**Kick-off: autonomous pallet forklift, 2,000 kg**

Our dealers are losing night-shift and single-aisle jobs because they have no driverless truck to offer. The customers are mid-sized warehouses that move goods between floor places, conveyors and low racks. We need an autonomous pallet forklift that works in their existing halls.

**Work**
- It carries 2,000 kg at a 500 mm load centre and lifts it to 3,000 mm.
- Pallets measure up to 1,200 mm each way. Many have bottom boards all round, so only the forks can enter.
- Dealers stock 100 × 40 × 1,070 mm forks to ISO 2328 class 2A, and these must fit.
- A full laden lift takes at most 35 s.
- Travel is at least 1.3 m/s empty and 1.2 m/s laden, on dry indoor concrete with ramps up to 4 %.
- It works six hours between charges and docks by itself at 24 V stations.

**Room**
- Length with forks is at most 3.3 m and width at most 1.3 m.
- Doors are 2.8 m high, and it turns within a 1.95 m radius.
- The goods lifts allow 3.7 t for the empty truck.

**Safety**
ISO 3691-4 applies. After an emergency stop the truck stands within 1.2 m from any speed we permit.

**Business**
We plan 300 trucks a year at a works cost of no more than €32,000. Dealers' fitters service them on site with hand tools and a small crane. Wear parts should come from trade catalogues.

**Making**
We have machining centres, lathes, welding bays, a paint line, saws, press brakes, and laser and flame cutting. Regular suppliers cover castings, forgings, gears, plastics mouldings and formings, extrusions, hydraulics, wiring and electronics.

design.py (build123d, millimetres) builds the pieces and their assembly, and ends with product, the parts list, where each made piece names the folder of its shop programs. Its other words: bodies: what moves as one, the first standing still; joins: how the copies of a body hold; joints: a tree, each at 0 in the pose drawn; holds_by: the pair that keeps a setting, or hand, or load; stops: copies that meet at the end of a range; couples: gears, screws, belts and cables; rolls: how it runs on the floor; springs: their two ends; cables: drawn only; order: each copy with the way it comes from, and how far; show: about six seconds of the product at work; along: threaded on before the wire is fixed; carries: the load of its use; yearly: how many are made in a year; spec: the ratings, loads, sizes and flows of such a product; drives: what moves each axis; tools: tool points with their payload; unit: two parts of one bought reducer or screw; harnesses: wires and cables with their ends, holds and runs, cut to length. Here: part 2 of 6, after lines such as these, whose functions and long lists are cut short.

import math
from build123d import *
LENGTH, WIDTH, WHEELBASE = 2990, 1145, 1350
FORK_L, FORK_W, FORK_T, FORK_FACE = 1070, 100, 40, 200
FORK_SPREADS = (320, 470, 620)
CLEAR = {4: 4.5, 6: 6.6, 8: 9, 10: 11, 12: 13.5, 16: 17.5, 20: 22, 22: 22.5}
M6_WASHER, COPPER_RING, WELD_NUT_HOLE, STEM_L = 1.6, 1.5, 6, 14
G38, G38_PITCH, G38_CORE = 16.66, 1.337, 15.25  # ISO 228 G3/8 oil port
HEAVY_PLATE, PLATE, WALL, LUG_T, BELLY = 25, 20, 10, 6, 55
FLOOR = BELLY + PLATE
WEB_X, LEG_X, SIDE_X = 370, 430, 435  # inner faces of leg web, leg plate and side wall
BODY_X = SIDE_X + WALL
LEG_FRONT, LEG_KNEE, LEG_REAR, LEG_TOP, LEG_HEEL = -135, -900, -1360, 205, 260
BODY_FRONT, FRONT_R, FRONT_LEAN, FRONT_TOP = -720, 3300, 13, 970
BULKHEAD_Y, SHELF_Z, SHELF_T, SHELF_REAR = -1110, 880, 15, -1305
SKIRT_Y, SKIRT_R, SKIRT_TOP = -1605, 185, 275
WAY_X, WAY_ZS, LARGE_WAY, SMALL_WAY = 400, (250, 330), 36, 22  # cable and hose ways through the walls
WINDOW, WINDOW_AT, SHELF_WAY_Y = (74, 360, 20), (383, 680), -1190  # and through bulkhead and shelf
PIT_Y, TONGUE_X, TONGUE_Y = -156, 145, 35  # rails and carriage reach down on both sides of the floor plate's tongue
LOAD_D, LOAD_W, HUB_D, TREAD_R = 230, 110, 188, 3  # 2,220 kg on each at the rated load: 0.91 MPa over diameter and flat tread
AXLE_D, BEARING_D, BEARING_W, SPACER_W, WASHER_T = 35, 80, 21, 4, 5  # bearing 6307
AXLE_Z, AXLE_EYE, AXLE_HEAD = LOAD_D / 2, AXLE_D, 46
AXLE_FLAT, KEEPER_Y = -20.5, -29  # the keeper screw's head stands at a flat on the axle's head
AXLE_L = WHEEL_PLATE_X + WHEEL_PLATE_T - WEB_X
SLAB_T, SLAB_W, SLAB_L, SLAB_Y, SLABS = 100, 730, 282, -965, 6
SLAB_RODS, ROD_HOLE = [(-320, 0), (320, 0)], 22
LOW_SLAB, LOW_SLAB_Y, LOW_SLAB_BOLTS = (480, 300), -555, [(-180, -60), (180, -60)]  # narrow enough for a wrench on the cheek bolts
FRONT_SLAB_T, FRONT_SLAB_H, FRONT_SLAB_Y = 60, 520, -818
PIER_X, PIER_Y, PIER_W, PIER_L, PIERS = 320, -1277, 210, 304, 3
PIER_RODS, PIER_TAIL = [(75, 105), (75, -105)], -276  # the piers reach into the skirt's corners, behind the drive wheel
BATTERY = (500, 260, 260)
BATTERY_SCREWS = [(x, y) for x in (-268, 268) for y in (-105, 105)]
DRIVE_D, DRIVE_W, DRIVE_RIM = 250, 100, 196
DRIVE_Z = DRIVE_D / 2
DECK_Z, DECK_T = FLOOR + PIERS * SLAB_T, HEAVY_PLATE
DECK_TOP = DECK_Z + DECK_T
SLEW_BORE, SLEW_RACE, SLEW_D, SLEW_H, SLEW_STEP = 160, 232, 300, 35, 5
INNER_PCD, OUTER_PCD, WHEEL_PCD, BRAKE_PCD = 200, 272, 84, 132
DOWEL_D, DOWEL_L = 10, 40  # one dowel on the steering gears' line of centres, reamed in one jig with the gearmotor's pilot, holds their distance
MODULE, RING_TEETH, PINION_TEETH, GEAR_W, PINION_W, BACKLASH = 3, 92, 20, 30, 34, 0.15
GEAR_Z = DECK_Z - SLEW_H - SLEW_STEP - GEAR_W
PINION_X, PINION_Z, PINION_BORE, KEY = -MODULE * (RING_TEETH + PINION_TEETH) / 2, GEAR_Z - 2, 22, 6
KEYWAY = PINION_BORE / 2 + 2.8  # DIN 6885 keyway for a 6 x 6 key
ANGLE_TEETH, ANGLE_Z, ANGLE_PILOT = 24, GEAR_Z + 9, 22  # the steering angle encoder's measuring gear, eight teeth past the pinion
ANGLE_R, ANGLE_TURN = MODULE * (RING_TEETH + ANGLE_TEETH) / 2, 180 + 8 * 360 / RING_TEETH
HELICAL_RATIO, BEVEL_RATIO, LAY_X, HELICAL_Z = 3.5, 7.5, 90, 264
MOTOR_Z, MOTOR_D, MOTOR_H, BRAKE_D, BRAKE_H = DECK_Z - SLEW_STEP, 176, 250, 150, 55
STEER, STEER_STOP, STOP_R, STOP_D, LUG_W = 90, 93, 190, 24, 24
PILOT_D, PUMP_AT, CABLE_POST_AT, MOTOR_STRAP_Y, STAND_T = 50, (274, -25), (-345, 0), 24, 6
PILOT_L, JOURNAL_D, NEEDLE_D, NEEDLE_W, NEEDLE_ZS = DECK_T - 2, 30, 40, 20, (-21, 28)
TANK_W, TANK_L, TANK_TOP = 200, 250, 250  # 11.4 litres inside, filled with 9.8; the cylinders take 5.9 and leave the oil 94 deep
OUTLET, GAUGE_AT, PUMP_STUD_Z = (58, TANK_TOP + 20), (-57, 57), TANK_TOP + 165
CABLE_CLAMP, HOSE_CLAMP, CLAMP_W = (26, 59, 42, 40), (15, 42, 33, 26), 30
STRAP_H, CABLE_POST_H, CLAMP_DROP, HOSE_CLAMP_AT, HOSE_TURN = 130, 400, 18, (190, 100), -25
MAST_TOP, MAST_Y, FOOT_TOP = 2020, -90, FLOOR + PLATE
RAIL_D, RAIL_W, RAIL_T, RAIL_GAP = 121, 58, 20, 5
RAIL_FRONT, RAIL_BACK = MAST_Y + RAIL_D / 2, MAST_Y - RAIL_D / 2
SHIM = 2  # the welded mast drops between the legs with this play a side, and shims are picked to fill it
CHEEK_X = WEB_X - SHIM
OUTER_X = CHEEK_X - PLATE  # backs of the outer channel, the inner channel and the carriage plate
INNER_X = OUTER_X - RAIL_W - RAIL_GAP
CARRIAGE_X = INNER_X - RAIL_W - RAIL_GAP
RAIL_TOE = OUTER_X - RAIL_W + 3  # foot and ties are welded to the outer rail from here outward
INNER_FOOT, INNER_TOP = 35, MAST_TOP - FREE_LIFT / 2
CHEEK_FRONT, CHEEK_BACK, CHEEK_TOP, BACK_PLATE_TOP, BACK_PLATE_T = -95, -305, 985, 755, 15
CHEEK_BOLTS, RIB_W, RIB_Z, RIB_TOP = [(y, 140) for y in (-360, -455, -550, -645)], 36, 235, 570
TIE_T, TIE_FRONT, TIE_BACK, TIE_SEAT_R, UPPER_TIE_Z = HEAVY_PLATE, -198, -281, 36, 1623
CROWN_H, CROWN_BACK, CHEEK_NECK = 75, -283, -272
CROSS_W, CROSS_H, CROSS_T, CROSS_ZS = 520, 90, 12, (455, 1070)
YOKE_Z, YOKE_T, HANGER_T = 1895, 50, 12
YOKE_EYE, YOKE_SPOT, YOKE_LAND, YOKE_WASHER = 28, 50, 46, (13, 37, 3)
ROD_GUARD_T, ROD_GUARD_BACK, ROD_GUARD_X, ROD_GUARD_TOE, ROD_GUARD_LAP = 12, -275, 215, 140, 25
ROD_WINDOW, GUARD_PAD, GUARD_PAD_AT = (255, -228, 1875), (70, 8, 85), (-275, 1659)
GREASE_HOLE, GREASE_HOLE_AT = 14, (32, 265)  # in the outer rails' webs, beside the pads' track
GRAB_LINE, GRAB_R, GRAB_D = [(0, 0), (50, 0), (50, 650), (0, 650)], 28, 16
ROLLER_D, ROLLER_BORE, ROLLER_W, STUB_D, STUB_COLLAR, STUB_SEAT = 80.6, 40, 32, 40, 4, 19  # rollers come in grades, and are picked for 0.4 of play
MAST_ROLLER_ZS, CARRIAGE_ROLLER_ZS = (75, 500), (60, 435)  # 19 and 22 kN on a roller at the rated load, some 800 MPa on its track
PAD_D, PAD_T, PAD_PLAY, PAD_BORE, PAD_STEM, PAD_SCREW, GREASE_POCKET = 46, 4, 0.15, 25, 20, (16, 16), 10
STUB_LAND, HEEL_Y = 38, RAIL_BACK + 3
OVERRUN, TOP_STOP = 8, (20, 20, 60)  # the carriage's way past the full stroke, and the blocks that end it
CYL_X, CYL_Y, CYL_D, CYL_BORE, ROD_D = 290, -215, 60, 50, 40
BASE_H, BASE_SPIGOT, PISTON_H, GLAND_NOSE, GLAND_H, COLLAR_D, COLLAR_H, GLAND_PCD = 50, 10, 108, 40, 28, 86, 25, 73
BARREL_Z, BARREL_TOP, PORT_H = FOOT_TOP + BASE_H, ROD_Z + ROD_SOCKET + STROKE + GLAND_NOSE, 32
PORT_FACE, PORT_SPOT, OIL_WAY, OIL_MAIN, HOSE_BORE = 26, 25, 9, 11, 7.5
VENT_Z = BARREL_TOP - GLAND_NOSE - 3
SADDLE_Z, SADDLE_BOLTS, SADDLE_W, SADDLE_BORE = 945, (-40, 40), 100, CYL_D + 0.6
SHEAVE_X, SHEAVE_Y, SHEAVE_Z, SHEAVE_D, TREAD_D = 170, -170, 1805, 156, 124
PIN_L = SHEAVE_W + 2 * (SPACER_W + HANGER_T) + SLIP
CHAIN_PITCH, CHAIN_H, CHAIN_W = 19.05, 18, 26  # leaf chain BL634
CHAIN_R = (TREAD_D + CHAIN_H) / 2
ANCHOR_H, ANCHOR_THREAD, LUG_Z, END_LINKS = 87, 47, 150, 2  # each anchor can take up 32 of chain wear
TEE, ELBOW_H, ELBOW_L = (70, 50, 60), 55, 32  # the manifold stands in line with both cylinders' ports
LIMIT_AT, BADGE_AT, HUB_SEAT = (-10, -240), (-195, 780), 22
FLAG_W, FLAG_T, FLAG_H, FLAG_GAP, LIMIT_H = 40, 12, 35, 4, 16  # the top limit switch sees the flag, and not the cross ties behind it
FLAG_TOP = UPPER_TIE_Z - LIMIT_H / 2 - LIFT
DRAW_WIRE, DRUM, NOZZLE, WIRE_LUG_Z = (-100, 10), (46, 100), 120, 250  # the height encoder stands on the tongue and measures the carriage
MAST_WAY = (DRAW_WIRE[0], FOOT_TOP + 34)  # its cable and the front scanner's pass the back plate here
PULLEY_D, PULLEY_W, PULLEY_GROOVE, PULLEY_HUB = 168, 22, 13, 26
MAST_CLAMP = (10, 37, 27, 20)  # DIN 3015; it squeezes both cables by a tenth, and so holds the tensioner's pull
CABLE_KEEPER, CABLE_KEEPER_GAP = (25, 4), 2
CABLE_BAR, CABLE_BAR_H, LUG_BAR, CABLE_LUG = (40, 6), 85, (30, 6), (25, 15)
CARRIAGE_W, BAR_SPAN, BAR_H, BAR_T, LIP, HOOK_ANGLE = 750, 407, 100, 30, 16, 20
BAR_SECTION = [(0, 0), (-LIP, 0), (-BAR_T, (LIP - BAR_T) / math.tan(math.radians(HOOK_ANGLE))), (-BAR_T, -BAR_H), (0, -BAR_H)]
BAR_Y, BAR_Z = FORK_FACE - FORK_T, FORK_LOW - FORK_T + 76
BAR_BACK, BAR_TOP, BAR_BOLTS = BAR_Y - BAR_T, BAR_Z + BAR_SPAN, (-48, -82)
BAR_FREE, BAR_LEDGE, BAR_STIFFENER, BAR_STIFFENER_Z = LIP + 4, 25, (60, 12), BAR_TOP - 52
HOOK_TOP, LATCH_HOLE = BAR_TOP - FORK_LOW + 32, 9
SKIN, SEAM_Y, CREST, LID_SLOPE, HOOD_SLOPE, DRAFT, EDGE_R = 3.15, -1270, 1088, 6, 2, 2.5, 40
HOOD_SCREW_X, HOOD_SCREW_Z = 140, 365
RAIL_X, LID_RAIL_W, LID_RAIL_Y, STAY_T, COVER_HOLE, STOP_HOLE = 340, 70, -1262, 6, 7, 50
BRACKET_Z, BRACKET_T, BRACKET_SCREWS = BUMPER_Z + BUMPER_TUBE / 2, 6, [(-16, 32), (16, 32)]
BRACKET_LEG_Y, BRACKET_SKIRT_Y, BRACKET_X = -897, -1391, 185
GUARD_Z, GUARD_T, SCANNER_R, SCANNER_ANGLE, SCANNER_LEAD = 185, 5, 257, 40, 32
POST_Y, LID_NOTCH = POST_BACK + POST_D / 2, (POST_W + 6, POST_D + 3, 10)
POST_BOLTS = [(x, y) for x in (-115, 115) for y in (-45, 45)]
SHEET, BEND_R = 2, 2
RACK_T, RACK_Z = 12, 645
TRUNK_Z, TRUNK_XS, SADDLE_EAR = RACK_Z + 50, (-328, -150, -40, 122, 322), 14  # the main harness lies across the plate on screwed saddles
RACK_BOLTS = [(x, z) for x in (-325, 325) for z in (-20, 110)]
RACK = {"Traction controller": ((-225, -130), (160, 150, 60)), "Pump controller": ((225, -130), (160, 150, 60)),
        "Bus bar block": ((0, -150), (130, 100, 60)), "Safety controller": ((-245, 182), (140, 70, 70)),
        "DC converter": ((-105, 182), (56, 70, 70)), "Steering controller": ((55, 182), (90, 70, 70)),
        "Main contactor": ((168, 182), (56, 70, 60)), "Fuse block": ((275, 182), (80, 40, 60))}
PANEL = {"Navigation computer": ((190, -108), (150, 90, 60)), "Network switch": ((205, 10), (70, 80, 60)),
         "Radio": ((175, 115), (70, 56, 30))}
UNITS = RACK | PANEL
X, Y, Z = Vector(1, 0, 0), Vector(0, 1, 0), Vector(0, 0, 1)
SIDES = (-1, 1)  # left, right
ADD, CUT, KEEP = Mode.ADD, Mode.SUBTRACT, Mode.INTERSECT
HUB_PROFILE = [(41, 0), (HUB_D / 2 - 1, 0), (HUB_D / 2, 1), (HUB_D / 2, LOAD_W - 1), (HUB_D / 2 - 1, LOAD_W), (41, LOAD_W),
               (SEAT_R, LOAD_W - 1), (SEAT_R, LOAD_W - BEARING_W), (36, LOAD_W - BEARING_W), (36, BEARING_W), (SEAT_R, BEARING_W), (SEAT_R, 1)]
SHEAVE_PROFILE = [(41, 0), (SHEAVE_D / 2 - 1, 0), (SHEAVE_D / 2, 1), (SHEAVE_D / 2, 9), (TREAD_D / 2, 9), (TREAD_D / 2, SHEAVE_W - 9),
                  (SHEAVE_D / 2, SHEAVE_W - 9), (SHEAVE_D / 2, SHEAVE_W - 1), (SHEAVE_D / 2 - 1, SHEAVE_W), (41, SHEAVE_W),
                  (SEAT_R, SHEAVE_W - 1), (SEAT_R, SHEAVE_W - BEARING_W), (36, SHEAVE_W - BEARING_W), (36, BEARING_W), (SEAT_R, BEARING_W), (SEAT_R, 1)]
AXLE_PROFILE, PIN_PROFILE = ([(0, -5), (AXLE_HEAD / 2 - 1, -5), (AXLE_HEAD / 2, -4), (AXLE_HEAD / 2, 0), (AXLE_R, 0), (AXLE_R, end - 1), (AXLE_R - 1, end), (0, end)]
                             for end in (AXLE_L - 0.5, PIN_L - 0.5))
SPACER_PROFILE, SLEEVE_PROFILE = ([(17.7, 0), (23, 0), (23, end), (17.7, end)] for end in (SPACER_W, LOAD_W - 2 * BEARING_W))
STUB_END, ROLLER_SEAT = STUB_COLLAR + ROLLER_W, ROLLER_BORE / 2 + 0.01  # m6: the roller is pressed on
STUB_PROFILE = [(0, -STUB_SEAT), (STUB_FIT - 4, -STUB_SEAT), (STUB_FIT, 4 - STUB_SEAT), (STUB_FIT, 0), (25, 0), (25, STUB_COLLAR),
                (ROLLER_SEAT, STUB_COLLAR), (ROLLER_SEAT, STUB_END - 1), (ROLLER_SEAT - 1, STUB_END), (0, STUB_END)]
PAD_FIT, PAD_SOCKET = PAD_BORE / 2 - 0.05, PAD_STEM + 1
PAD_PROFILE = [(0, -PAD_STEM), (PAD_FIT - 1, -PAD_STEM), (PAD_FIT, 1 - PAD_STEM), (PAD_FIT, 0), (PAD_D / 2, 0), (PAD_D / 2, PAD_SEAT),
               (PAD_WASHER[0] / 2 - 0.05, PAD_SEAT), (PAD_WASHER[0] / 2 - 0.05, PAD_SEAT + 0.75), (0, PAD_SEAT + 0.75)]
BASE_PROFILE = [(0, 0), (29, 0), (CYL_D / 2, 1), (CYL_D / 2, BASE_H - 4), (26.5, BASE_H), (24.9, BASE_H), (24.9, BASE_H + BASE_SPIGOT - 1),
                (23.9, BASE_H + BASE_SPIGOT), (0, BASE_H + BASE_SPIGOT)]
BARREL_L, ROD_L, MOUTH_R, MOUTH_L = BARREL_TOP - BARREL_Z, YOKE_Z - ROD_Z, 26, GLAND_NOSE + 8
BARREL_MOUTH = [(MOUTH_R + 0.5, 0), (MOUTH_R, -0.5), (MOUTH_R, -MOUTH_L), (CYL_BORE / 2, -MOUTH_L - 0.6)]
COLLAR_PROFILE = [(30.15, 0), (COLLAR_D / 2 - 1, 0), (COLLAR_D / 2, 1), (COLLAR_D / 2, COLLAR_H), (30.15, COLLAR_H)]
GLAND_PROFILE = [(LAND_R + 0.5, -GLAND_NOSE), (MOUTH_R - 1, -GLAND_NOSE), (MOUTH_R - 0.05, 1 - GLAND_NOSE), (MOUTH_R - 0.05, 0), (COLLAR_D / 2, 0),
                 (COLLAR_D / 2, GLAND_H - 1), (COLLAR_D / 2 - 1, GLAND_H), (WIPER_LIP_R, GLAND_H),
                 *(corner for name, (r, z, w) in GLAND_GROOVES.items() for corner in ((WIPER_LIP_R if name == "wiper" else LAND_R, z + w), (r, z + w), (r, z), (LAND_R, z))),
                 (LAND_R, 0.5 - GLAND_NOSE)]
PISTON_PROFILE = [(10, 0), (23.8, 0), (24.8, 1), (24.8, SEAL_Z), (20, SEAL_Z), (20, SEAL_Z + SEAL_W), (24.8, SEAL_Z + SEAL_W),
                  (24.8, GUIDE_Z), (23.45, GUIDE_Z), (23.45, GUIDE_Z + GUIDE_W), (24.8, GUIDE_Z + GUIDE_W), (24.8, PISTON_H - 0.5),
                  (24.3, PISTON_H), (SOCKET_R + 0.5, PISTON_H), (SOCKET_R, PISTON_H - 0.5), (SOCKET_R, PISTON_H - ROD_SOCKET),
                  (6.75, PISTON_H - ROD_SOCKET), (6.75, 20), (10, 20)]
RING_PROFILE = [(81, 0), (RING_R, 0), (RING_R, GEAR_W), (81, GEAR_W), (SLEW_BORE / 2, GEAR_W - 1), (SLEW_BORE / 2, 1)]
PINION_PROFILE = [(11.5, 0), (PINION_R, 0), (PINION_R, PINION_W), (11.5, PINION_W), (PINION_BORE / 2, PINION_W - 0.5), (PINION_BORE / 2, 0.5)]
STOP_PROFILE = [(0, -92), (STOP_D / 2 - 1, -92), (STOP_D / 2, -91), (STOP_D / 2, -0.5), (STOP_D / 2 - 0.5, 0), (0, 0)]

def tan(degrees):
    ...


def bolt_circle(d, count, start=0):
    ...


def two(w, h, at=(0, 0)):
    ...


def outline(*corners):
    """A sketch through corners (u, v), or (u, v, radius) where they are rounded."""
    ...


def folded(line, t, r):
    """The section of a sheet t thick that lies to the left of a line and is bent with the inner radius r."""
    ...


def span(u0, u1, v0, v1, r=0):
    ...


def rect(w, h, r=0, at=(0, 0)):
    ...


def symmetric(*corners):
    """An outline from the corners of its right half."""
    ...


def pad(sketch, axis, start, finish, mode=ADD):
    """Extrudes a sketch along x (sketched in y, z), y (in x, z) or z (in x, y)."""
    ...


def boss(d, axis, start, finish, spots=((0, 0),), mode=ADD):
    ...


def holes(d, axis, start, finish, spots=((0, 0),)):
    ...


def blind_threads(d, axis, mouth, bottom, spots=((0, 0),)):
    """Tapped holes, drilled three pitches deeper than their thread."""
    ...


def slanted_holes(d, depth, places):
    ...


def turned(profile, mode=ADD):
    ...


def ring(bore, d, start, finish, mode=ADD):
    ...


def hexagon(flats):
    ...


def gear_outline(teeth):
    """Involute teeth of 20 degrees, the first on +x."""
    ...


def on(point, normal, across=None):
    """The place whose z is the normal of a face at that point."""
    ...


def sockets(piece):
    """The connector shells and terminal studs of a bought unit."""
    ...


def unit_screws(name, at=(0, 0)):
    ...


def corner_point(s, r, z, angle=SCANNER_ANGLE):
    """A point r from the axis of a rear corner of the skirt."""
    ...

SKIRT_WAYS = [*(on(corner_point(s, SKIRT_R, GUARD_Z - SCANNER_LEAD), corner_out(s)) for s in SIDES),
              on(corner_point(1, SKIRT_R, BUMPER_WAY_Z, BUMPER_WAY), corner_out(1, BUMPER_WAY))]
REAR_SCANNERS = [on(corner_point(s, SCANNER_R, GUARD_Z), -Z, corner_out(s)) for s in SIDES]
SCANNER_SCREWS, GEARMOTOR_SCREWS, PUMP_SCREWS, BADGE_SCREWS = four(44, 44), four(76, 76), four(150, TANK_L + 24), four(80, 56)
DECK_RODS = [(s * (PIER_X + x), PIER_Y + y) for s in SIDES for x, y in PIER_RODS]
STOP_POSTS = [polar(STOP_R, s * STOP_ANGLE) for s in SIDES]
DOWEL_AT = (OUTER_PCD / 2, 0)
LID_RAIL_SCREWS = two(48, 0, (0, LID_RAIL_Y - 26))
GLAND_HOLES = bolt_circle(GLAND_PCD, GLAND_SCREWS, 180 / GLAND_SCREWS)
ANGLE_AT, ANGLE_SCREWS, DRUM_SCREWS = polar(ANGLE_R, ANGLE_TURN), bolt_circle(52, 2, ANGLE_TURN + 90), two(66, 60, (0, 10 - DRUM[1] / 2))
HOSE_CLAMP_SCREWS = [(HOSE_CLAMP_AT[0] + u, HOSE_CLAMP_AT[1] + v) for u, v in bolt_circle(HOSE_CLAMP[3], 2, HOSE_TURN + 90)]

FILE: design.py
def make_skirt():
    rows = [(u, BRACKET_Z + v) for u, v in BRACKET_SCREWS]
    with BuildPart() as p:
        pad(folded([(-BODY_X, LEG_REAR), (-BODY_X, SKIRT_Y), (BODY_X, SKIRT_Y), (BODY_X, LEG_REAR)], WALL, SKIRT_R - WALL), "z", BELLY, SKIRT_TOP)
        holes(8, "x", -BODY_X, BODY_X, [(BRACKET_SKIRT_Y + u, z) for u, z in rows])
        holes(8, "y", SKIRT_Y, SKIRT_Y + WALL, [(s * BRACKET_X + u, z) for s in SIDES for u, z in rows])
        slanted_holes(SMALL_WAY, 20, SKIRT_WAYS)
    return p.part


def make_shelf():
    with BuildPart() as p:
        pad(symmetric((SIDE_X, BULKHEAD_Y), (SIDE_X, SEAM_Y + 10), (RAIL_X + 45, SHELF_REAR)), "z", 0, SHELF_T)
        pad(rect(130, 70, 20, (0, POST_Y)), "z", 0, SHELF_T, CUT)
        holes(LARGE_WAY, "z", 0, SHELF_T, two(2 * RAIL_X, 0, (0, SHELF_WAY_Y)))
        holes(10, "z", 0, SHELF_T, [(x, POST_Y + y) for x, y in POST_BOLTS])
        holes(6, "z", 0, SHELF_T, [(s * RAIL_X + x, y) for s in SIDES for x, y in LID_RAIL_SCREWS])
    return p.part


def make_scanner_guard():
    with BuildPart() as p:
        pad(outline((400, -1425), (470, -1425, 8), (514, -1586, 25), (464, -1644, 25), (297, -1628, 8), (297, -1550)), "z", 0, GUARD_T)
        holes(2 * SKIRT_R, "z", 0, GUARD_T, [tuple(corner_point(1, 0, 0))[:2]])
        slanted_holes(CLEAR[4], 2 * GUARD_T, [Pos(0, 0, -GUARD_Z) * REAR_SCANNERS[1] * Pos(*spot) for spot in SCANNER_SCREWS])
    return p.part


def make_hood_lug():
    with BuildPart() as p:
        pad(outline((-12, SKIRT_TOP - HOOD_SCREW_Z), (12, SKIRT_TOP - HOOD_SCREW_Z), (12, 14, 6), (-12, 14, 6)), "z", -LUG_T, 0)
        holes(6, "z", -LUG_T, 0)
    return p.part


def make_ballast_slab():
    with BuildPart() as p:
        pad(rect(SLAB_W, SLAB_L, 15), "z", 0, SLAB_T)
        holes(ROD_HOLE, "z", 0, SLAB_T, SLAB_RODS)
    return p.part


def make_low_ballast():
    with BuildPart() as p:
        pad(rect(*LOW_SLAB, 15), "z", 0, SLAB_T)
        holes(CLEAR[20], "z", 0, SLAB_T, LOW_SLAB_BOLTS)
        blind_threads(12, "z", SLAB_T, SLAB_T - 24)  # for a lifting eye
        blind_threads(6, "z", SLAB_T, SLAB_T - 14, HOSE_CLAMP_SCREWS)
    return p.part


def make_front_ballast():
    with BuildPart() as p:
        pad(symmetric((SLAB_W / 2 - 5, 0), (SLAB_W / 2 - 5, FRONT_SLAB_H, 15)), "y", 0, FRONT_SLAB_T)
    return p.part


def make_rear_ballast():
    x, y = PIER_W / 2 - 5, PIER_L / 2 - 5
    with BuildPart() as p:
        pad(outline((-x, y, 15), (-x, PIER_TAIL, 15), (15, PIER_TAIL, 100), (x, -120, 20), (x, y, 15)), "z", 0, SLAB_T)
        holes(ROD_HOLE, "z", 0, SLAB_T, PIER_RODS)
    return p.part


def make_battery_tray():
    with BuildPart() as p:
        pad(rect(SLAB_W - 20, SLAB_L, 15), "z", 0, WALL)
        holes(CLEAR[20], "z", 0, WALL, SLAB_RODS)
        holes(8, "z", 0, WALL, BATTERY_SCREWS)
    return p.part


def make_battery():
    w, d, h = BATTERY
    with BuildPart() as p:
        pad(rect(w + 64, d, 6), "z", 0, 7)
        pad(rect(w, d, 6), "z", 7, h - 15)
        pad(rect(w + 4, d + 4, 8), "z", h - 15, h)
        for s in SIDES:
            pad(folded([(55, h), (55, h + 35), (-55, h + 35), (-55, h)], 8, 8), "x", s * 190, s * 200)
        holes(CLEAR[8], "z", 0, 7, BATTERY_SCREWS)
        sockets("Battery")
    return p.part


# ======== Load wheels

def make_wheel_hub():
    with BuildPart() as p:
        turned(HUB_PROFILE)
    return p.part


def make_load_tyre():
    with BuildPart() as p:
        turned([(HUB_D / 2, 0), (LOAD_D / 2, 0, TREAD_R), (LOAD_D / 2, LOAD_W, TREAD_R), (HUB_D / 2, LOAD_W)])
    return p.part


def make_inner_ring(bore, race, w):
    with BuildPart() as p:
        ring(bore, race, 0, w)
        ring(race, race + 8, w / 4, 3 * w / 4)  # the row of balls or rollers
    return p.part


def make_outer_ring(race, d, w, r=1.5):
    with BuildPart() as p:
        turned([(race / 2 + 0.05, 0), (d / 2, 0, r), (d / 2, w, r), (race / 2 + 0.05, w)])
        ring(race, race + 8.1, w / 4 - 0.05, 3 * w / 4 + 0.05, CUT)
    return p.part


def make_load_axle():
    with BuildPart() as p:
        turned(AXLE_PROFILE)
        pad(span(-AXLE_HEAD, AXLE_FLAT, -AXLE_HEAD, AXLE_HEAD), "z", -5, 0, CUT)
        blind_threads(12, "z", AXLE_L, AXLE_L - 25)
    return p.part


def make_spacer_ring():
    with BuildPart() as p:
        turned(SPACER_PROFILE)
    return p.part


def make_spacer_sleeve():
    with BuildPart() as p:
        turned(SLEEVE_PROFILE)
    return p.part


def make_end_washer():
    with BuildPart() as p:
        ring(CLEAR[12], 46, 0, WASHER_T)
    return p.part


# ======== Drive and steering

def make_drive_plate():
    with BuildPart() as p:
        pad(symmetric((420, 215, 10), (420, -60, 20), (400, -110, 20), (372, -172, 20), (90, -215, 40)), "z", 0, DECK_T)
        holes(SLEW_RACE + 6, "z", 0, DECK_T)
        holes(DOWEL_D, "z", 0, DECK_T, [DOWEL_AT])
        holes(PILOT_D, "z", 0, DECK_T, [(PINION_X, 0)])
        holes(ANGLE_PILOT, "z", 0, DECK_T, [ANGLE_AT])
        holes(CLEAR[4], "z", 0, DECK_T, [(ANGLE_AT[0] + x, ANGLE_AT[1] + y) for x, y in ANGLE_SCREWS])
        holes(CLEAR[12], "z", 0, DECK_T, [*bolt_circle(OUTER_PCD, 6, 30), *STOP_POSTS])
        holes(CLEAR[20], "z", 0, DECK_T, [(x, y + WHEELBASE) for x, y in DECK_RODS])
        holes(8, "z", 0, DECK_T, [(PINION_X + x, y) for x, y in GEARMOTOR_SCREWS] + [(PUMP_AT[0] + x, PUMP_AT[1] + y) for x, y in PUMP_SCREWS])
        holes(6, "z", 0, DECK_T, two(0, 24, (CABLE_POST_AT[0] + 28, 0)))
    return p.part


def make_slewing_outer_ring():
    with BuildPart() as p:
        add(make_outer_ring(SLEW_RACE, SLEW_D, SLEW_H))
        holes(DOWEL_D, "z", 0, SLEW_H, [DOWEL_AT])
        holes(12, "z", 0, SLEW_H, bolt_circle(OUTER_PCD, 6, 30))
    return p.part


def make_slewing_inner_ring():
    with BuildPart() as p:
        ring(SLEW_BORE, SLEW_RACE, 0, SLEW_H)
        ring(SLEW_RACE, SLEW_RACE + 8, SLEW_STEP + SLEW_H / 4, SLEW_STEP + 3 * SLEW_H / 4)
        holes(CLEAR[12], "z", 0, SLEW_H, bolt_circle(INNER_PCD, 6, 30))
        holes(20, "z", 15, SLEW_H, bolt_circle(INNER_PCD, 6, 30))
        holes(10, "z", 0, SLEW_H, bolt_circle(INNER_PCD, 6))
    return p.part


def make_ring_gear():
    with BuildPart() as p:
        pad(gear_outline(RING_TEETH), "z", 0, GEAR_W)
        turned([(0, 0), RING_PROFILE[0], *RING_PROFILE[:2:-1], (0, GEAR_W)], CUT)
        holes(CLEAR[12], "z", 0, GEAR_W, bolt_circle(INNER_PCD, 6, 30))
    return p.part


def make_steering_pinion():
    with BuildPart() as p:
        pad(gear_outline(PINION_TEETH), "z", 0, PINION_W)
        turned([(0, 0), PINION_PROFILE[0], *PINION_PROFILE[:2:-1], (0, PINION_W)], CUT)
        pad(span(0, KEYWAY, -KEY / 2, KEY / 2), "z", 0, PINION_W, CUT)
    return p.part


def make_pinion_key():
    with BuildPart() as p:
        pad(rect(KEY, 28, KEY / 2, (0, PINION_W / 2)), "x", 7.5, 7.5 + KEY)
    return p.part


def make_pinion_washer():
    with BuildPart() as p:
        ring(CLEAR[8], 34, 0, WASHER_T)
    return p.part


def make_steering_gearmotor():
    with BuildPart() as p:
        pad(rect(96, 96, 8), "z", 0, 10)
        turned([(0, -PILOT_L), (24.95, -PILOT_L), (24.95, 0), (41, 0), (41, 95, 3), (0, 95)])
        pad(rect(72, 72, 14), "z", 95, 220)
        turned([(0, 220), (32, 220), (32, 260, 5), (0, 260)])
        holes(JOURNAL_D + 0.1, "z", -PILOT_L, 50)
        for z in NEEDLE_ZS:
            holes(NEEDLE_D + 0.1, "z", z - 0.05, z + NEEDLE_W + 0.05)
        holes(CLEAR[8], "z", 0, 10, GEARMOTOR_SCREWS)
        sockets("Steering gearmotor")
    return p.part


def make_steering_shaft():
    flange = DECK_TOP - PINION_Z
    with BuildPart() as p:
        turned([(0, 0.5), (10.4, 0.5), (10.99, 1.1), (10.99, PINION_W), (JOURNAL_D / 2, PINION_W), (JOURNAL_D / 2, flange + 49), (0, flange + 49)])
        for z in NEEDLE_ZS:
            boss(NEEDLE_D, "z", flange + z, flange + z + NEEDLE_W)
        add(make_pinion_key(), mode=CUT)
        blind_threads(8, "z", 0, 19)
    return p.part


def make_angle_encoder():
    """It hangs under the drive plate by its pilot, through which its socket stands up."""
    with BuildPart() as p:
        pad(rect(24, 64, 10).rotate(Axis.Z, ANGLE_TURN), "z", -8, 0)
        turned([(0, -45), (19, -45, 2), (19, 0), (ANGLE_PILOT / 2 - 0.05, 0), (ANGLE_PILOT / 2 - 0.05, DECK_T + 6), (0, DECK_T + 6)])
        holes(10.06, "z", -45, -20)
        holes(18.1, "z", -38.05, -29.95)
        holes(4, "z", -8, 0, ANGLE_SCREWS)
        sockets("Angle encoder")
    return p.part


def make_measuring_gear():
    flange = DECK_Z - ANGLE_Z
    with BuildPart() as p:
        pad(gear_outline(ANGLE_TEETH), "z", 0, 12)
        boss(10, "z", 12, flange - 21)
        boss(18, "z", flange - 38, flange - 30)
    return p.part


def make_steering_stop():
    with BuildPart() as p:
        turned(STOP_PROFILE)
        blind_threads(12, "z", 0, -24)
    return p.part


def make_gearbox_housing():
    axle, under = [(0, DRIVE_Z)], DRIVE_D + 5
    with BuildPart() as p:
        pad(outline((-98, 27, 90), (98, 27, 90), (98, 160, 150), (62, under + 5), (-62, under + 5), (-98, 160, 150)), "x", 56, 150)
        fillet(p.faces().sort_by(Axis.X)[-1].edges(), 8)
        boss(110, "x", 150, 162, axle)
        boss(13, "x", 150, 157, [(y, DRIVE_Z + z) for y, z in bolt_circle(160, 8, 22.5)])
        boss(96, "x", 44, 56, axle)
        boss(230, "z", under, GEAR_Z)
        boss(160, "z", under, GEAR_Z - 4, [(LAY_X, 0)])
        pad(span(150, STOP_R + 14, -LUG_W / 2, LUG_W / 2), "z", 275, GEAR_Z - 4)
        turned([(0, GEAR_Z), (79.97, GEAR_Z), (79.97, GEAR_Z + 39), (79, GEAR_Z + 40), (0, GEAR_Z + 40)])
        holes(172, "x", 74, 134, axle)
        holes(80, "x", 44, 154, axle)
        holes(145, "z", HELICAL_Z - 0.1, HELICAL_Z + 18.1, [(LAY_X, 0)])
        holes(46, "z", HELICAL_Z - 0.1, HELICAL_Z + 18.1)
        holes(22.1, "z", 200, HELICAL_Z + 30, [(LAY_X, 0)])
        holes(36.1, "z", HELICAL_Z, GEAR_Z + 40)
        holes(12, "z", GEAR_Z - 19, GEAR_Z, bolt_circle(INNER_PCD, 6, 30))
    return p.part


def make_output_bearing():
    with BuildPart() as p:
        ring(50.06, 80, 0, 20)
    return p.part


def make_output_seal():
    with BuildPart() as p:
        ring(50.06, 80, 0, 8)
    return p.part


def make_gearbox_output():
    with BuildPart() as p:
        turned([(0, 6), (24, 6), (25, 7), (25, 20), (55, 20), (55, 40), (25, 40), (25, 74.1), (30, 74.1), (30, 101.5), (82, 101.5),
                (82, 112), (30, 122), (30, 133.9), (25, 133.9), (25, 153), (0, 153)])
        holes(12, "z", 20, 40, bolt_circle(WHEEL_PCD, 5))
    return p.part


def make_gearbox_layshaft():
    with BuildPart() as p:
        turned([(0, -84), (8, -84), (11, -60), (11, 0), (69.5, 0), (69.5, 18), (11, 18), (11, 29), (0, 29)])
    return p.part


def make_gearbox_input():
    with BuildPart() as p:
        turned([(0, 0), (20, 0), (20, 18), (18, 18), (18, 80), (0, 80)])
        pad(hexagon(20), "z", 50, 80, CUT)  # the motor's spline
    return p.part


def make_drive_wheel_rim():
    with BuildPart() as p:
        ring(DRIVE_RIM - 22, DRIVE_RIM, -DRIVE_W / 2, DRIVE_W / 2)
        ring(50.1, DRIVE_RIM - 20, 5, 20)
        holes(CLEAR[12], "z", 5, 20, bolt_circle(WHEEL_PCD, 5))
    return p.part


def make_drive_tyre():
    with BuildPart() as p:
        turned([(DRIVE_RIM / 2, -DRIVE_W / 2), (DRIVE_D / 2, -DRIVE_W / 2, 8), (DRIVE_D / 2, DRIVE_W / 2, 8), (DRIVE_RIM / 2, DRIVE_W / 2)])
    return p.part


def make_traction_stator():
    with BuildPart() as p:
        turned([(0, -5), (79, -5), (79.95, -4), (79.95, 0), (110, 0), (110, 12), (MOTOR_D / 2, 12), (MOTOR_D / 2, MOTOR_H, 3), (0, MOTOR_H)])
        for z in range(35, 180, 16):
            ring(MOTOR_D - 10, MOTOR_D + 1, z, z + 8, CUT)
        pad(span(-41, 41, -104, -70, 3), "z", 195, 235)
        holes(25.1, "z", -5, MOTOR_H)
        holes(101, "z", 34.9, 215.1)
        holes(CLEAR[10], "z", 0, 12, bolt_circle(INNER_PCD, 6))
        holes(6, "z", MOTOR_H - 16, MOTOR_H, bolt_circle(BRAKE_PCD, 3, 90))
        sockets("Traction stator")
    return p.part


def make_traction_rotor():
    spline = HELICAL_Z + 80 - MOTOR_Z
    with BuildPart() as p:
        turned([(0, spline), (12.5, spline), (12.5, 35), (50, 35), (50, 215), (12.5, 215), (12.5, MOTOR_H + 40), (5, MOTOR_H + 40),
                (5, MOTOR_H + BRAKE_H + 15), (0, MOTOR_H + BRAKE_H + 15)])
        pad(hexagon(20), "z", spline - 28, spline)
    return p.part


def make_traction_brake():
    with BuildPart() as p:
        ring(25.4, BRAKE_D, 0, BRAKE_H)
        ring(BRAKE_D - 6, BRAKE_D + 1, 8, 15, CUT)
        holes(CLEAR[6], "z", 0, BRAKE_H, bolt_circle(BRAKE_PCD, 3, 90))
        holes(11, "z", 18, BRAKE_H, bolt_circle(BRAKE_PCD, 3, 90))
        holes(4, "z", BRAKE_H - 10, BRAKE_H, two(68, 0))
        holes(6, "z", BRAKE_H - 15, BRAKE_H, two(24, 0, (0, MOTOR_STRAP_Y + 28)))
    return p.part


def make_traction_encoder():
    with BuildPart() as p:
        pad(rect(80, 14, 6), "z", 0, 3)
        pad(rect(56, 30, 12), "z", 0, 24)
        holes(10.4, "z", 0, 18)
        holes(CLEAR[4], "z", 0, 3, two(68, 0))
    return p.part


def cable_stand(height):
    pad(folded([(-STAND_T, height), (-STAND_T, 0), (42, 0)], STAND_T, 1.5 * STAND_T), "y", -30, 30)
    holes(CLEAR[6], "z", 0, STAND_T, two(0, 24, (28, 0)))
    holes(6, "x", -STAND_T, 0, two(CABLE_CLAMP[3], 0, (0, height - CLAMP_DROP)))


def make_block_clamp(bore, length, height, spacing):
    with BuildPart() as p:
        pad(rect(length, CLAMP_W, 3), "z", 0, height)
        holes(bore, "y", -CLAMP_W, CLAMP_W, [(0, height / 2)])
        holes(CLEAR[6], "z", 0, height, two(spacing, 0))
    return p.part


def make_motor_cable_strap():
    with BuildPart() as p:
        cable_stand(STRAP_H)
    return p.part


def make_cable_post():
    with BuildPart() as p:
        cable_stand(CABLE_POST_H)
    return p.part


def make_pump_unit():
    block = TANK_TOP + 60
    with BuildPart() as p:
        pad(rect(TANK_W, TANK_L + 44, 10), "z", 0, 6)
        pad(rect(TANK_W, TANK_L, 25), "z", 6, TANK_TOP)
        boss(30, "z", TANK_TOP, TANK_TOP + 20, [(60, -88)])
        pad(outline((-70, -70), (20, -70), (72, -20), (72, 70), (-70, 70)), "z", TANK_TOP, block)
        turned([(0, block), (55, block), (55, block + 15), (66, block + 15), (66, block + 200, 10), (0, block + 200)])
        pad(span(-42, 42, 45, 76, 3), "z", PUMP_STUD_Z - 20, PUMP_STUD_Z + 20)
        pad(span(-114, -70, 2, 38, 6), "z", TANK_TOP + 12, TANK_TOP + 50)
        boss(19, "z", block, block + 30, [GAUGE_AT])
        pad(hexagon(22).moved(Pos(*OUTLET)), "y", 70, 82)
        boss(17, "y", 82, 95, [OUTLET])
        holes(HOSE_BORE, "y", 60, 95, [OUTLET])
        holes(CLEAR[8], "z", 0, 6, PUMP_SCREWS)
        sockets("Pump unit")
    return p.part


def make_controller_plate():
    with BuildPart() as p:
        pad(rect(680, 450, 10), "z", -RACK_T, 0)
        holes(CLEAR[8], "z", -RACK_T, 0, RACK_BOLTS)
        holes(6, "z", -RACK_T, 0, [spot for name, (at, _) in RACK.items() for spot in unit_screws(name, at)])
        holes(4, "z", -RACK_T, 0, [(x, TRUNK_Z - RACK_Z + SADDLE_EAR) for x in TRUNK_XS])
    return p.part


def make_unit(name):
    """A cased electrical unit on a flanged base."""
    (w, h, depth), (screw, flange) = UNITS[name][1], (6, 6) if name in RACK else (4, 3)
    with BuildPart() as p:
        pad(rect(w, h, 4), "z", 0, depth)
        chamfer(p.faces().sort_by(Axis.Z)[-1].edges(), 1.5)
        pad(rect(w, h + 30, 4) if name in PANEL else rect(w + 30, h, 4), "z", 0, flange)
        holes(CLEAR[screw], "z", 0, flange, unit_screws(name))
        sockets(name)
    return p.part


# ======== Outer mast

def channel():
    """Hot-rolled mast channel, its back on y = 0 and its flanges toward +y."""
    a, b = RAIL_D / 2, RAIL_D / 2 - RAIL_T
    return symmetric((a, 0), (a, RAIL_W), (b, RAIL_W), (b, RAIL_T))


def make_outer_rail():
    with BuildPart() as p:
        pad(channel(), "z", 0, MAST_TOP - BELLY)
        holes(GREASE_HOLE, "y", 0, RAIL_T, [(s * GREASE_HOLE_AT[0], GREASE_HOLE_AT[1] - BELLY) for s in SIDES])
    return p.part


def make_mast_foot():
    with BuildPart() as p:
        pad(symmetric((RAIL_TOE, PIT_Y), (RAIL_TOE, RAIL_BACK), (OUTER_X, RAIL_BACK), (OUTER_X, CHEEK_BACK)), "z", 0, PLATE)
        with Locations(*[on((s * CYL_X, CYL_Y, 0), -Z) for s in SIDES]):
            CounterSinkHole(CLEAR[8] / 2, 9.5, counter_sink_angle=90)
        holes(6, "z", 0, PLATE, two(44, 36, (0, CYL_Y)))
    return p.part


def make_mast_cheek():
    toe = BODY_FRONT + 20
    with BuildPart() as p:
        pad(outline((CHEEK_FRONT, FLOOR), (CHEEK_FRONT, CHEEK_TOP), (CHEEK_NECK, CHEEK_TOP), (CHEEK_NECK, 835, 80), (CHEEK_BACK, 770, 60),
                    (CHEEK_BACK, LEG_TOP + 5, 55), (toe, LEG_TOP + 5, 10), (toe, FLOOR)), "x", 0, PLATE)
        holes(CLEAR[20], "x", 0, PLATE, CHEEK_BOLTS)
        holes(CLEAR[10], "x", 0, PLATE, [(CYL_Y + y, SADDLE_Z) for y in SADDLE_BOLTS])
        holes(28, "x", 0, PLATE, [(CYL_Y, SADDLE_Z - 45)])
        holes(4, "x", 0, PLATE, [(BADGE_AT[0] + u, BADGE_AT[1] + v) for u, v in BADGE_SCREWS])
    return p.part


def make_mast_shim():
    (front, z), (rear, _) = CHEEK_BOLTS[0], CHEEK_BOLTS[-1]
    with BuildPart() as p:
        pad(span(rear - 40, front + 40, FLOOR, LEG_TOP, 4), "x", 0, SHIM)
        for y, _ in CHEEK_BOLTS:
            pad(span(y - 12, y + 12, 0, z + 14, 10), "x", 0, SHIM, CUT)
    return p.part


def make_back_plate():
    with BuildPart() as p:
        pad(span(-OUTER_X, OUTER_X, FOOT_TOP, BACK_PLATE_TOP), "y", 0, BACK_PLATE_T)
        pad(span(-270, 270, 190, 576, 25), "y", 0, BACK_PLATE_T, CUT)
        holes(LARGE_WAY, "y", 0, BACK_PLATE_T, [MAST_WAY])
    return p.part


def make_back_rib():
    with BuildPart() as p:
        pad(outline((0, RIB_Z), (0, RIB_TOP), (-RIB_W, RIB_TOP - RIB_W, 20), (-RIB_W, RIB_Z, 10)), "x", 0, BACK_PLATE_T)
    return p.part


def make_mast_tie():
    side, back = CYL_X + TIE_SEAT_R, CYL_Y - TIE_SEAT_R
    with BuildPart() as p:
        pad(symmetric((150, TIE_FRONT, 60), (205, -232, 80), (270, back, 60), (side, back, TIE_SEAT_R), (side, RAIL_BACK), (OUTER_X + 0.5, RAIL_BACK),
                      (OUTER_X + 0.5, CHEEK_FRONT + 30), (CHEEK_X, CHEEK_FRONT + 30, 8), (CHEEK_X, TIE_BACK, 30)), "z", 0, TIE_T)
        holes(CLEAR[16], "z", 0, TIE_T, two(2 * SHEAVE_X, 0, (0, SHEAVE_Y - CHAIN_R)))
        blind_threads(4, "z", 0, 8, two(44, 0, LIMIT_AT))
    return p.part


def make_mast_crown():
    with BuildPart() as p:
        pad(folded([(-CHEEK_X, CHEEK_FRONT), (-CHEEK_X, CROWN_BACK), (CHEEK_X, CROWN_BACK), (CHEEK_X, CHEEK_FRONT)], PLATE, 32), "z", -CROWN_H, 0)
    return p.part


def make_cylinder_saddle():
    with BuildPart() as p:
        pad(span(0, OUTER_X - CYL_X, -SADDLE_W / 2, SADDLE_W / 2), "z", -PLATE / 2, PLATE / 2)
        holes(SADDLE_BORE, "z", -PLATE / 2, PLATE / 2)
        holes(CLEAR[10], "x", 0, OUTER_X - CYL_X, [(y, 0) for y in SADDLE_BOLTS])
    return p.part


def make_cylinder_strap():
    ear = 24
    with BuildPart() as p:
        boss(CYL_D + 20, "z", -PLATE / 2, PLATE / 2)
        split(bisect_by=Plane.YZ, keep=Keep.BOTTOM)
        pad(span(-ear, 0, -SADDLE_W / 2, SADDLE_W / 2), "z", -PLATE / 2, PLATE / 2)
        holes(SADDLE_BORE, "z", -PLATE / 2, PLATE / 2)
        holes(10, "x", -ear, 0, [(y, 0) for y in SADDLE_BOLTS])
    return p.part


def make_rod_guard(s):
    """One blank, bent either way for the left and the right."""
    foot, crown, (x, y, sill) = UPPER_TIE_Z + TIE_T, MAST_TOP - CROWN_H, ROD_WINDOW
    with BuildPart() as p:
        pad(folded([(s * ROD_GUARD_TOE, ROD_GUARD_BACK), (s * OUTER_X, ROD_GUARD_BACK), (s * OUTER_X, RAIL_BACK)][::s], ROD_GUARD_T, 22), "z", foot, crown + ROD_GUARD_LAP)
        pad(outline((0, foot + 6), (s * ROD_GUARD_X, foot + 6, 70), (s * ROD_GUARD_X, crown), (s * x, crown), (s * x, sill, 12), (s * CHEEK_X, sill),
                    (s * CHEEK_X, MAST_TOP), (0, MAST_TOP)), "y", ROD_GUARD_BACK, y - 12, CUT)
        pad(outline((y - 30, sill), (y, sill, 12), (y, MAST_TOP), (y - 30, MAST_TOP)), "x", s * CYL_X, s * CHEEK_X, CUT)
    return p.part


def make_guard_pad():
    with BuildPart() as p:
        pad(rect(*GUARD_PAD[:2]), "z", 0, GUARD_PAD[2])
    return p.part

def make_grab_rail():
    with BuildPart() as p:
        with BuildLine(Plane.YZ):
            FilletPolyline(*GRAB_LINE, radius=GRAB_R)
        with BuildSketch(Plane.XZ):
            Circle(GRAB_D / 2)
        sweep()
    return p.part


def make_data_plate():
    with BuildPart() as p:
        pad(rect(98, 74, 4), "z", 0, SHEET)
        holes(CLEAR[4], "z", 0, SHEET, BADGE_SCREWS)
    return p.part


def make_mast_hub():
    with BuildPart() as p:
        pad(rect(116, 110, 8), "z", 0, 34)
        fillet(p.faces().sort_by(Axis.Z)[-1].edges(), 4)
        holes(CLEAR[4], "z", 0, 34, BADGE_SCREWS)
        holes(9, "z", HUB_SEAT, 34, BADGE_SCREWS)
        sockets("Mast hub")
    return p.part


def make_height_encoder():
    """Its wire leaves upward along z."""
    (w, d), front = DRUM, 10
    with BuildPart() as p:
        pad(span(-w / 2 - 18, w / 2 + 18, front - d, front, 6), "z", 0, 6)
        pad(outline((front - d, 0), (front, 0), (front, d, 4), (front - d, d, 40)), "x", -w / 2, w / 2)
        boss(58, "x", w / 2, w / 2 + 45, [(front - d / 2 - 10, d / 2 + 8)])
        boss(12, "z", d, NOZZLE)
        holes(CLEAR[6], "z", 0, 6, DRUM_SCREWS)
        sockets("Height encoder")
    return p.part


def make_top_limit_switch():
    face = RAIL_BACK - CROSS_T - FLAG_T - FLAG_GAP - LIMIT_AT[1]
    with BuildPart() as p:
        pad(rect(56, 20, 4), "z", 0, 3)
        pad(span(-16, 16, -face, 40, 3), "z", 0, LIMIT_H)
        holes(CLEAR[4], "z", 0, 3, two(44, 0))
        sockets("Top limit switch")
    return p.part


# ======== Lift cylinders: 2 x 50 bore, 115 bar at the rated load

def oil_port(axis, mouth, way, spot):
    holes(G38, axis, mouth, mouth + way * 13, [spot])
    holes(G38_CORE, axis, mouth, mouth + way * 17, [spot])


def make_cylinder_base():
    with BuildPart() as p:
        turned(BASE_PROFILE)
        holes(PORT_SPOT, "x", PORT_FACE, CYL_D, [(0, PORT_H)])
        oil_port("x", PORT_FACE, -1, (0, PORT_H))
        holes(OIL_WAY, "x", -2, PORT_FACE, [(0, PORT_H)])
        turned([(0, PORT_H - 8), (OIL_MAIN / 2, PORT_H - 8 + OIL_MAIN / 2 / tan(59)), (OIL_MAIN / 2, BASE_H + BASE_SPIGOT), (0, BASE_H + BASE_SPIGOT)], CUT)
        blind_threads(8, "z", 0, 13)
    return p.part


def make_cylinder_barrel():
    with BuildPart() as p:
        turned([(CYL_BORE / 2, 0), (CYL_D / 2, 0), (CYL_D / 2, BARREL_L), *((r, BARREL_L + z) for r, z in BARREL_MOUTH)])
        holes(5, "x", 0, CYL_D, [(0, VENT_Z - BARREL_Z)])
    return p.part


def make_breather():
    with BuildPart() as p:
        boss(5, "z", -3.5, 0)
        pad(hexagon(8), "z", 0, 5)
        holes(2.8, "z", -3.5, 5)
    return p.part


def make_cylinder_collar():
    with BuildPart() as p:
        turned(COLLAR_PROFILE)
        holes(6, "z", 0, COLLAR_H, GLAND_HOLES)
    return p.part


def make_cylinder_gland():
    with BuildPart() as p:
        turned(GLAND_PROFILE)
        holes(CLEAR[6], "z", 0, GLAND_H, GLAND_HOLES)
    return p.part


def make_piston():
    with BuildPart() as p:
        turned(PISTON_PROFILE)
    return p.part


def make_piston_rod():
    """Gland and seals go on over a fitting cone in the upper thread."""
    with BuildPart() as p:
        boss(ROD_D, "z", 0, ROD_L)
        blind_threads(12, "z", 0, 24)
        blind_threads(12, "z", ROD_L, ROD_L - 24)
    return p.part


def make_piston_seal():
    """A U-cup, its lips toward the oil."""
    with BuildPart() as p:
        turned([(19.7, 0), (21.5, 0), (22.5, 4), (23.5, 0), (25.4, 0), (24.9, 7), (20, 7)])
    return p.part


def make_split_ring(bore, d, w):
    with BuildPart() as p:
        ring(bore, d, 0, w)
        pad(span(0, 30, -0.25, 0.25), "z", 0, w, CUT)  # a straight cut
    return p.part


def make_sealing_ring():
    with BuildPart() as p:
        ring(12.2, 17.9, 0, COPPER_RING)
    return p.part


def make_rod_seal():
    with BuildPart() as p:
        turned([(19.6, 0), (21.5, 0), (22.5, 4), (23.5, 0), (25.3, 0), (25, 7), (20.1, 7)])
    return p.part


def make_rod_wiper():
    with BuildPart() as p:
        turned([(20.6, 0), (24.15, 0), (24.15, 4.8), (22.5, 4.8), (21, 8), (19.7, 8)])
    return p.part


def make_plain_ring(bore, d, length):
    with BuildPart() as p:
        ring(bore, d, 0, length)
    return p.part


def make_oil_manifold():
    w, d, h = TEE
    with BuildPart() as p:
        pad(rect(w, d), "z", 0, h)
        for s in SIDES:
            oil_port("x", s * w / 2, -s, (0, PORT_H))
        oil_port("z", h, -1, (0, 0))
        holes(OIL_MAIN, "x", -w / 2, w / 2, [(0, PORT_H)])
        holes(OIL_WAY, "z", PORT_H, h)
        holes(CLEAR[6], "z", 0, h, two(44, 36))
    return p.part


def make_oil_fitting(length):
    with BuildPart() as p:
        boss(G38, "z", -10, length)
        pad(hexagon(21), "z", 0, length - 14)
        holes(HOSE_BORE, "z", -10, length)
    return p.part


def make_hose_elbow():
    with BuildPart() as p:
        boss(G38, "z", -10, ELBOW_H)
        pad(hexagon(22), "z", 0, 10)
        pad(rect(20, 20, 3), "z", ELBOW_H - 12, ELBOW_H + 10)
        boss(G38, "y", -ELBOW_L, 0, [(0, ELBOW_H)])
        holes(OIL_WAY, "z", -10, ELBOW_H + 5)
        holes(HOSE_BORE, "y", -ELBOW_L, 0, [(0, ELBOW_H)])
    return p.part


# ======== Inner mast

def make_inner_rail():
    with BuildPart() as p:
        pad(channel(), "z", 0, INNER_TOP - INNER_FOOT)
        holes(STUB_D, "y", 0, RAIL_T, [(0, z - INNER_FOOT) for z in MAST_ROLLER_ZS])
    return p.part


def make_cross_tie():
    with BuildPart() as p:
        pad(rect(CROSS_T, CROSS_H), "x", -CROSS_W / 2, CROSS_W / 2)
    return p.part


def make_limit_flag():
    with BuildPart() as p:
        pad(rect(FLAG_W, FLAG_T), "z", 0, FLAG_H)
    return p.part


def make_flag_stem():
    with BuildPart() as p:
        pad(rect(FLAG_W, CROSS_T), "z", FLAG_TOP - FLAG_H / 2, CROSS_ZS[0])
    return p.part


def make_cable_keeper():
    """It spans the pulley's rim at the top and 45 degrees to each side."""
    r = PULLEY_D / 2 + CABLE_KEEPER_GAP
    knee, leg = r * tan(22.5), 34
    with BuildPart() as p:
        pad(folded([(-knee - leg, r - leg), (-knee, r), (knee, r), (knee + leg, r - leg)], CABLE_KEEPER[1], 6), "x", -CABLE_KEEPER[0] / 2, CABLE_KEEPER[0] / 2)
    return p.part


def make_cable_bar():
    with BuildPart() as p:
        pad(rect(*CABLE_BAR), "z", 0, CABLE_BAR_H)
        holes(6, "y", -CABLE_BAR[1], CABLE_BAR[1], two(MAST_CLAMP[3], 0, (0, CABLE_BAR_H - CLAMP_DROP)))
    return p.part


def make_cable_pulley():
    w, groove = PULLEY_W / 2, PULLEY_GROOVE / 2
    with BuildPart() as p:
        turned([(12.05, -w), (PULLEY_D / 2, -w), (PULLEY_D / 2, 2 - w), (CHAIN_R - groove + 0.5, -groove, 5), (CHAIN_R - groove + 0.5, groove, 5),
                (PULLEY_D / 2, w - 2), (PULLEY_D / 2, w), (12.05, w)])
        ring(24, 32.1, -PULLEY_HUB / 4 - 0.05, PULLEY_HUB / 4 + 0.05, CUT)
    return p.part


def make_top_stop():
    with BuildPart() as p:
        pad(rect(*TOP_STOP[:2]), "z", 0, TOP_STOP[2])
    return p.part


def make_mast_yoke():
    with BuildPart() as p:
        pad(symmetric((INNER_X - 2, RAIL_BACK), (CYL_X + 29, RAIL_BACK - 30, 10), (CYL_X + 29, CYL_Y - 41, 30)), "z", 0, YOKE_T)
        holes(YOKE_EYE, "z", 0, YOKE_T, two(2 * CYL_X, 0, (0, CYL_Y)))
        holes(YOKE_SPOT, "z", YOKE_LAND, YOKE_T, two(2 * CYL_X, 0, (0, CYL_Y)))
    return p.part


def make_sheave_hanger():
    top = YOKE_Z - SHEAVE_Z
    with BuildPart() as p:
        pad(outline((-28, -35, 30), (35, -35, 33), (35, 30, 40), (15, top), (-72, top)), "x", 0, HANGER_T)
        holes(AXLE_EYE, "x", 0, HANGER_T)
    return p.part


def make_chain_sheave():
    with BuildPart() as p:
        turned(SHEAVE_PROFILE)
    return p.part


def make_sheave_pin():
    with BuildPart() as p:
        turned(PIN_PROFILE)
        blind_threads(12, "z", PIN_L, PIN_L - 25)
        blind_threads(12, "z", -5, 20)
    return p.part


def make_leaf_chain():
    """The end links, which never reach the sheave; the chain between them stands under "cables"."""
    pins = [(0, ANCHOR_H - 11 + k * CHAIN_PITCH) for k in range(END_LINKS + 1)]
    with BuildPart() as p:
        boss(CHAIN_H, "x", 1 - CHAIN_W / 2, CHAIN_W / 2 - 1, pins)
        pad(span(-6.5, 6.5, pins[0][1], pins[-1][1]), "x", 1 - CHAIN_W / 2, CHAIN_W / 2 - 1)
        pad(span(-6.1, 6.1, 0, ANCHOR_H + 1), "y", -CHAIN_H, CHAIN_H, CUT)
        boss(7.9, "x", -CHAIN_W / 2, CHAIN_W / 2, pins)
    return p.part


def make_chain_anchor():
    with BuildPart() as p:
        boss(16, "z", -48, ANCHOR_THREAD)
        pad(rect(28, 22), "z", ANCHOR_THREAD, ANCHOR_THREAD + 16)
        pad(outline((-11, ANCHOR_THREAD), (11, ANCHOR_THREAD), (11, ANCHOR_H, 10), (-11, ANCHOR_H, 10)), "x", -6, 6)
        holes(8, "x", -6, 6, [(0, ANCHOR_H - 11)])
    return p.part


def make_roller_stub():
    floor = STUB_END - PAD_SOCKET
    with BuildPart() as p:
        turned(STUB_PROFILE)
        holes(PAD_SCREW[0], "z", -STUB_SEAT, STUB_END)
        turned([(0, floor - PAD_BORE / 2 / tan(59)), (PAD_BORE / 2, floor), (PAD_BORE / 2, STUB_END), (0, STUB_END)], CUT)
    return p.part


def make_thrust_pad():
    with BuildPart() as p:
        turned(PAD_PROFILE)
        holes(GREASE_POCKET, "z", PAD_T - 15, PAD_T)
    return p.part


# ======== Carriage and forks

def make_carriage_plate():
    (low, heel), high, back = (CARRIAGE_ROLLER_ZS[0] + s * STUB_LAND for s in SIDES), CARRIAGE_ROLLER_ZS[1] + STUB_LAND, MAST_Y - STUB_LAND
    ledge = BAR_LEDGE - BAR_T
    seat = [(-55, -43, 40), (-LIP - BAR_FREE * tan(HOOK_ANGLE), -BAR_FREE), *BAR_SECTION[2:4], (ledge, -BAR_H), (ledge, -BAR_H - 15), (-BAR_T, -BAR_H - 50, 30)]
    lower, upper = ([(BAR_Y + y, edge + s * z, *r) for y, z, *r in seat] for edge, s in zip((BAR_Z, BAR_TOP), SIDES))
    with BuildPart() as p:
        pad(outline((HEEL_Y, low, 20), (MAST_Y + 50, low, 30), (20, BAR_Z + 10, 30), *lower, *upper[::-1], (20, high, 60),
                    (back, high, 25), (back, heel, 2), (HEEL_Y, heel)), "x", 0, PLATE)
        holes(STUB_D, "x", 0, PLATE, [(MAST_Y, z) for z in CARRIAGE_ROLLER_ZS])
    return p.part


def make_carriage_bar():
    with BuildPart() as p:
        pad(outline(*BAR_SECTION), "x", -CARRIAGE_W / 2, CARRIAGE_W / 2)
        holes(LATCH_HOLE, "z", -10, 0, [(s * (spread - FORK_W) / 2, -LIP / 2) for s in SIDES for spread in FORK_SPREADS])
        for s in SIDES:
            blind_threads(12, "x", s * CARRIAGE_W / 2, s * (CARRIAGE_W / 2 - 24), [(-BAR_T / 2, z) for z in BAR_BOLTS])
    return p.part


def make_bar_stiffener():
    with BuildPart() as p:
        pad(rect(*BAR_STIFFENER), "x", PLATE - CARRIAGE_X, CARRIAGE_X - PLATE)
    return p.part


def make_chain_lug():
    reach = CARRIAGE_X - PLATE - SHEAVE_X
    with BuildPart() as p:
        pad(outline((reach, -28), (reach, 28), (-26, 28, 15), (-26, -28, 15)), "z", -PLATE, 0)
        holes(CLEAR[16], "z", -PLATE, 0)
    return p.part
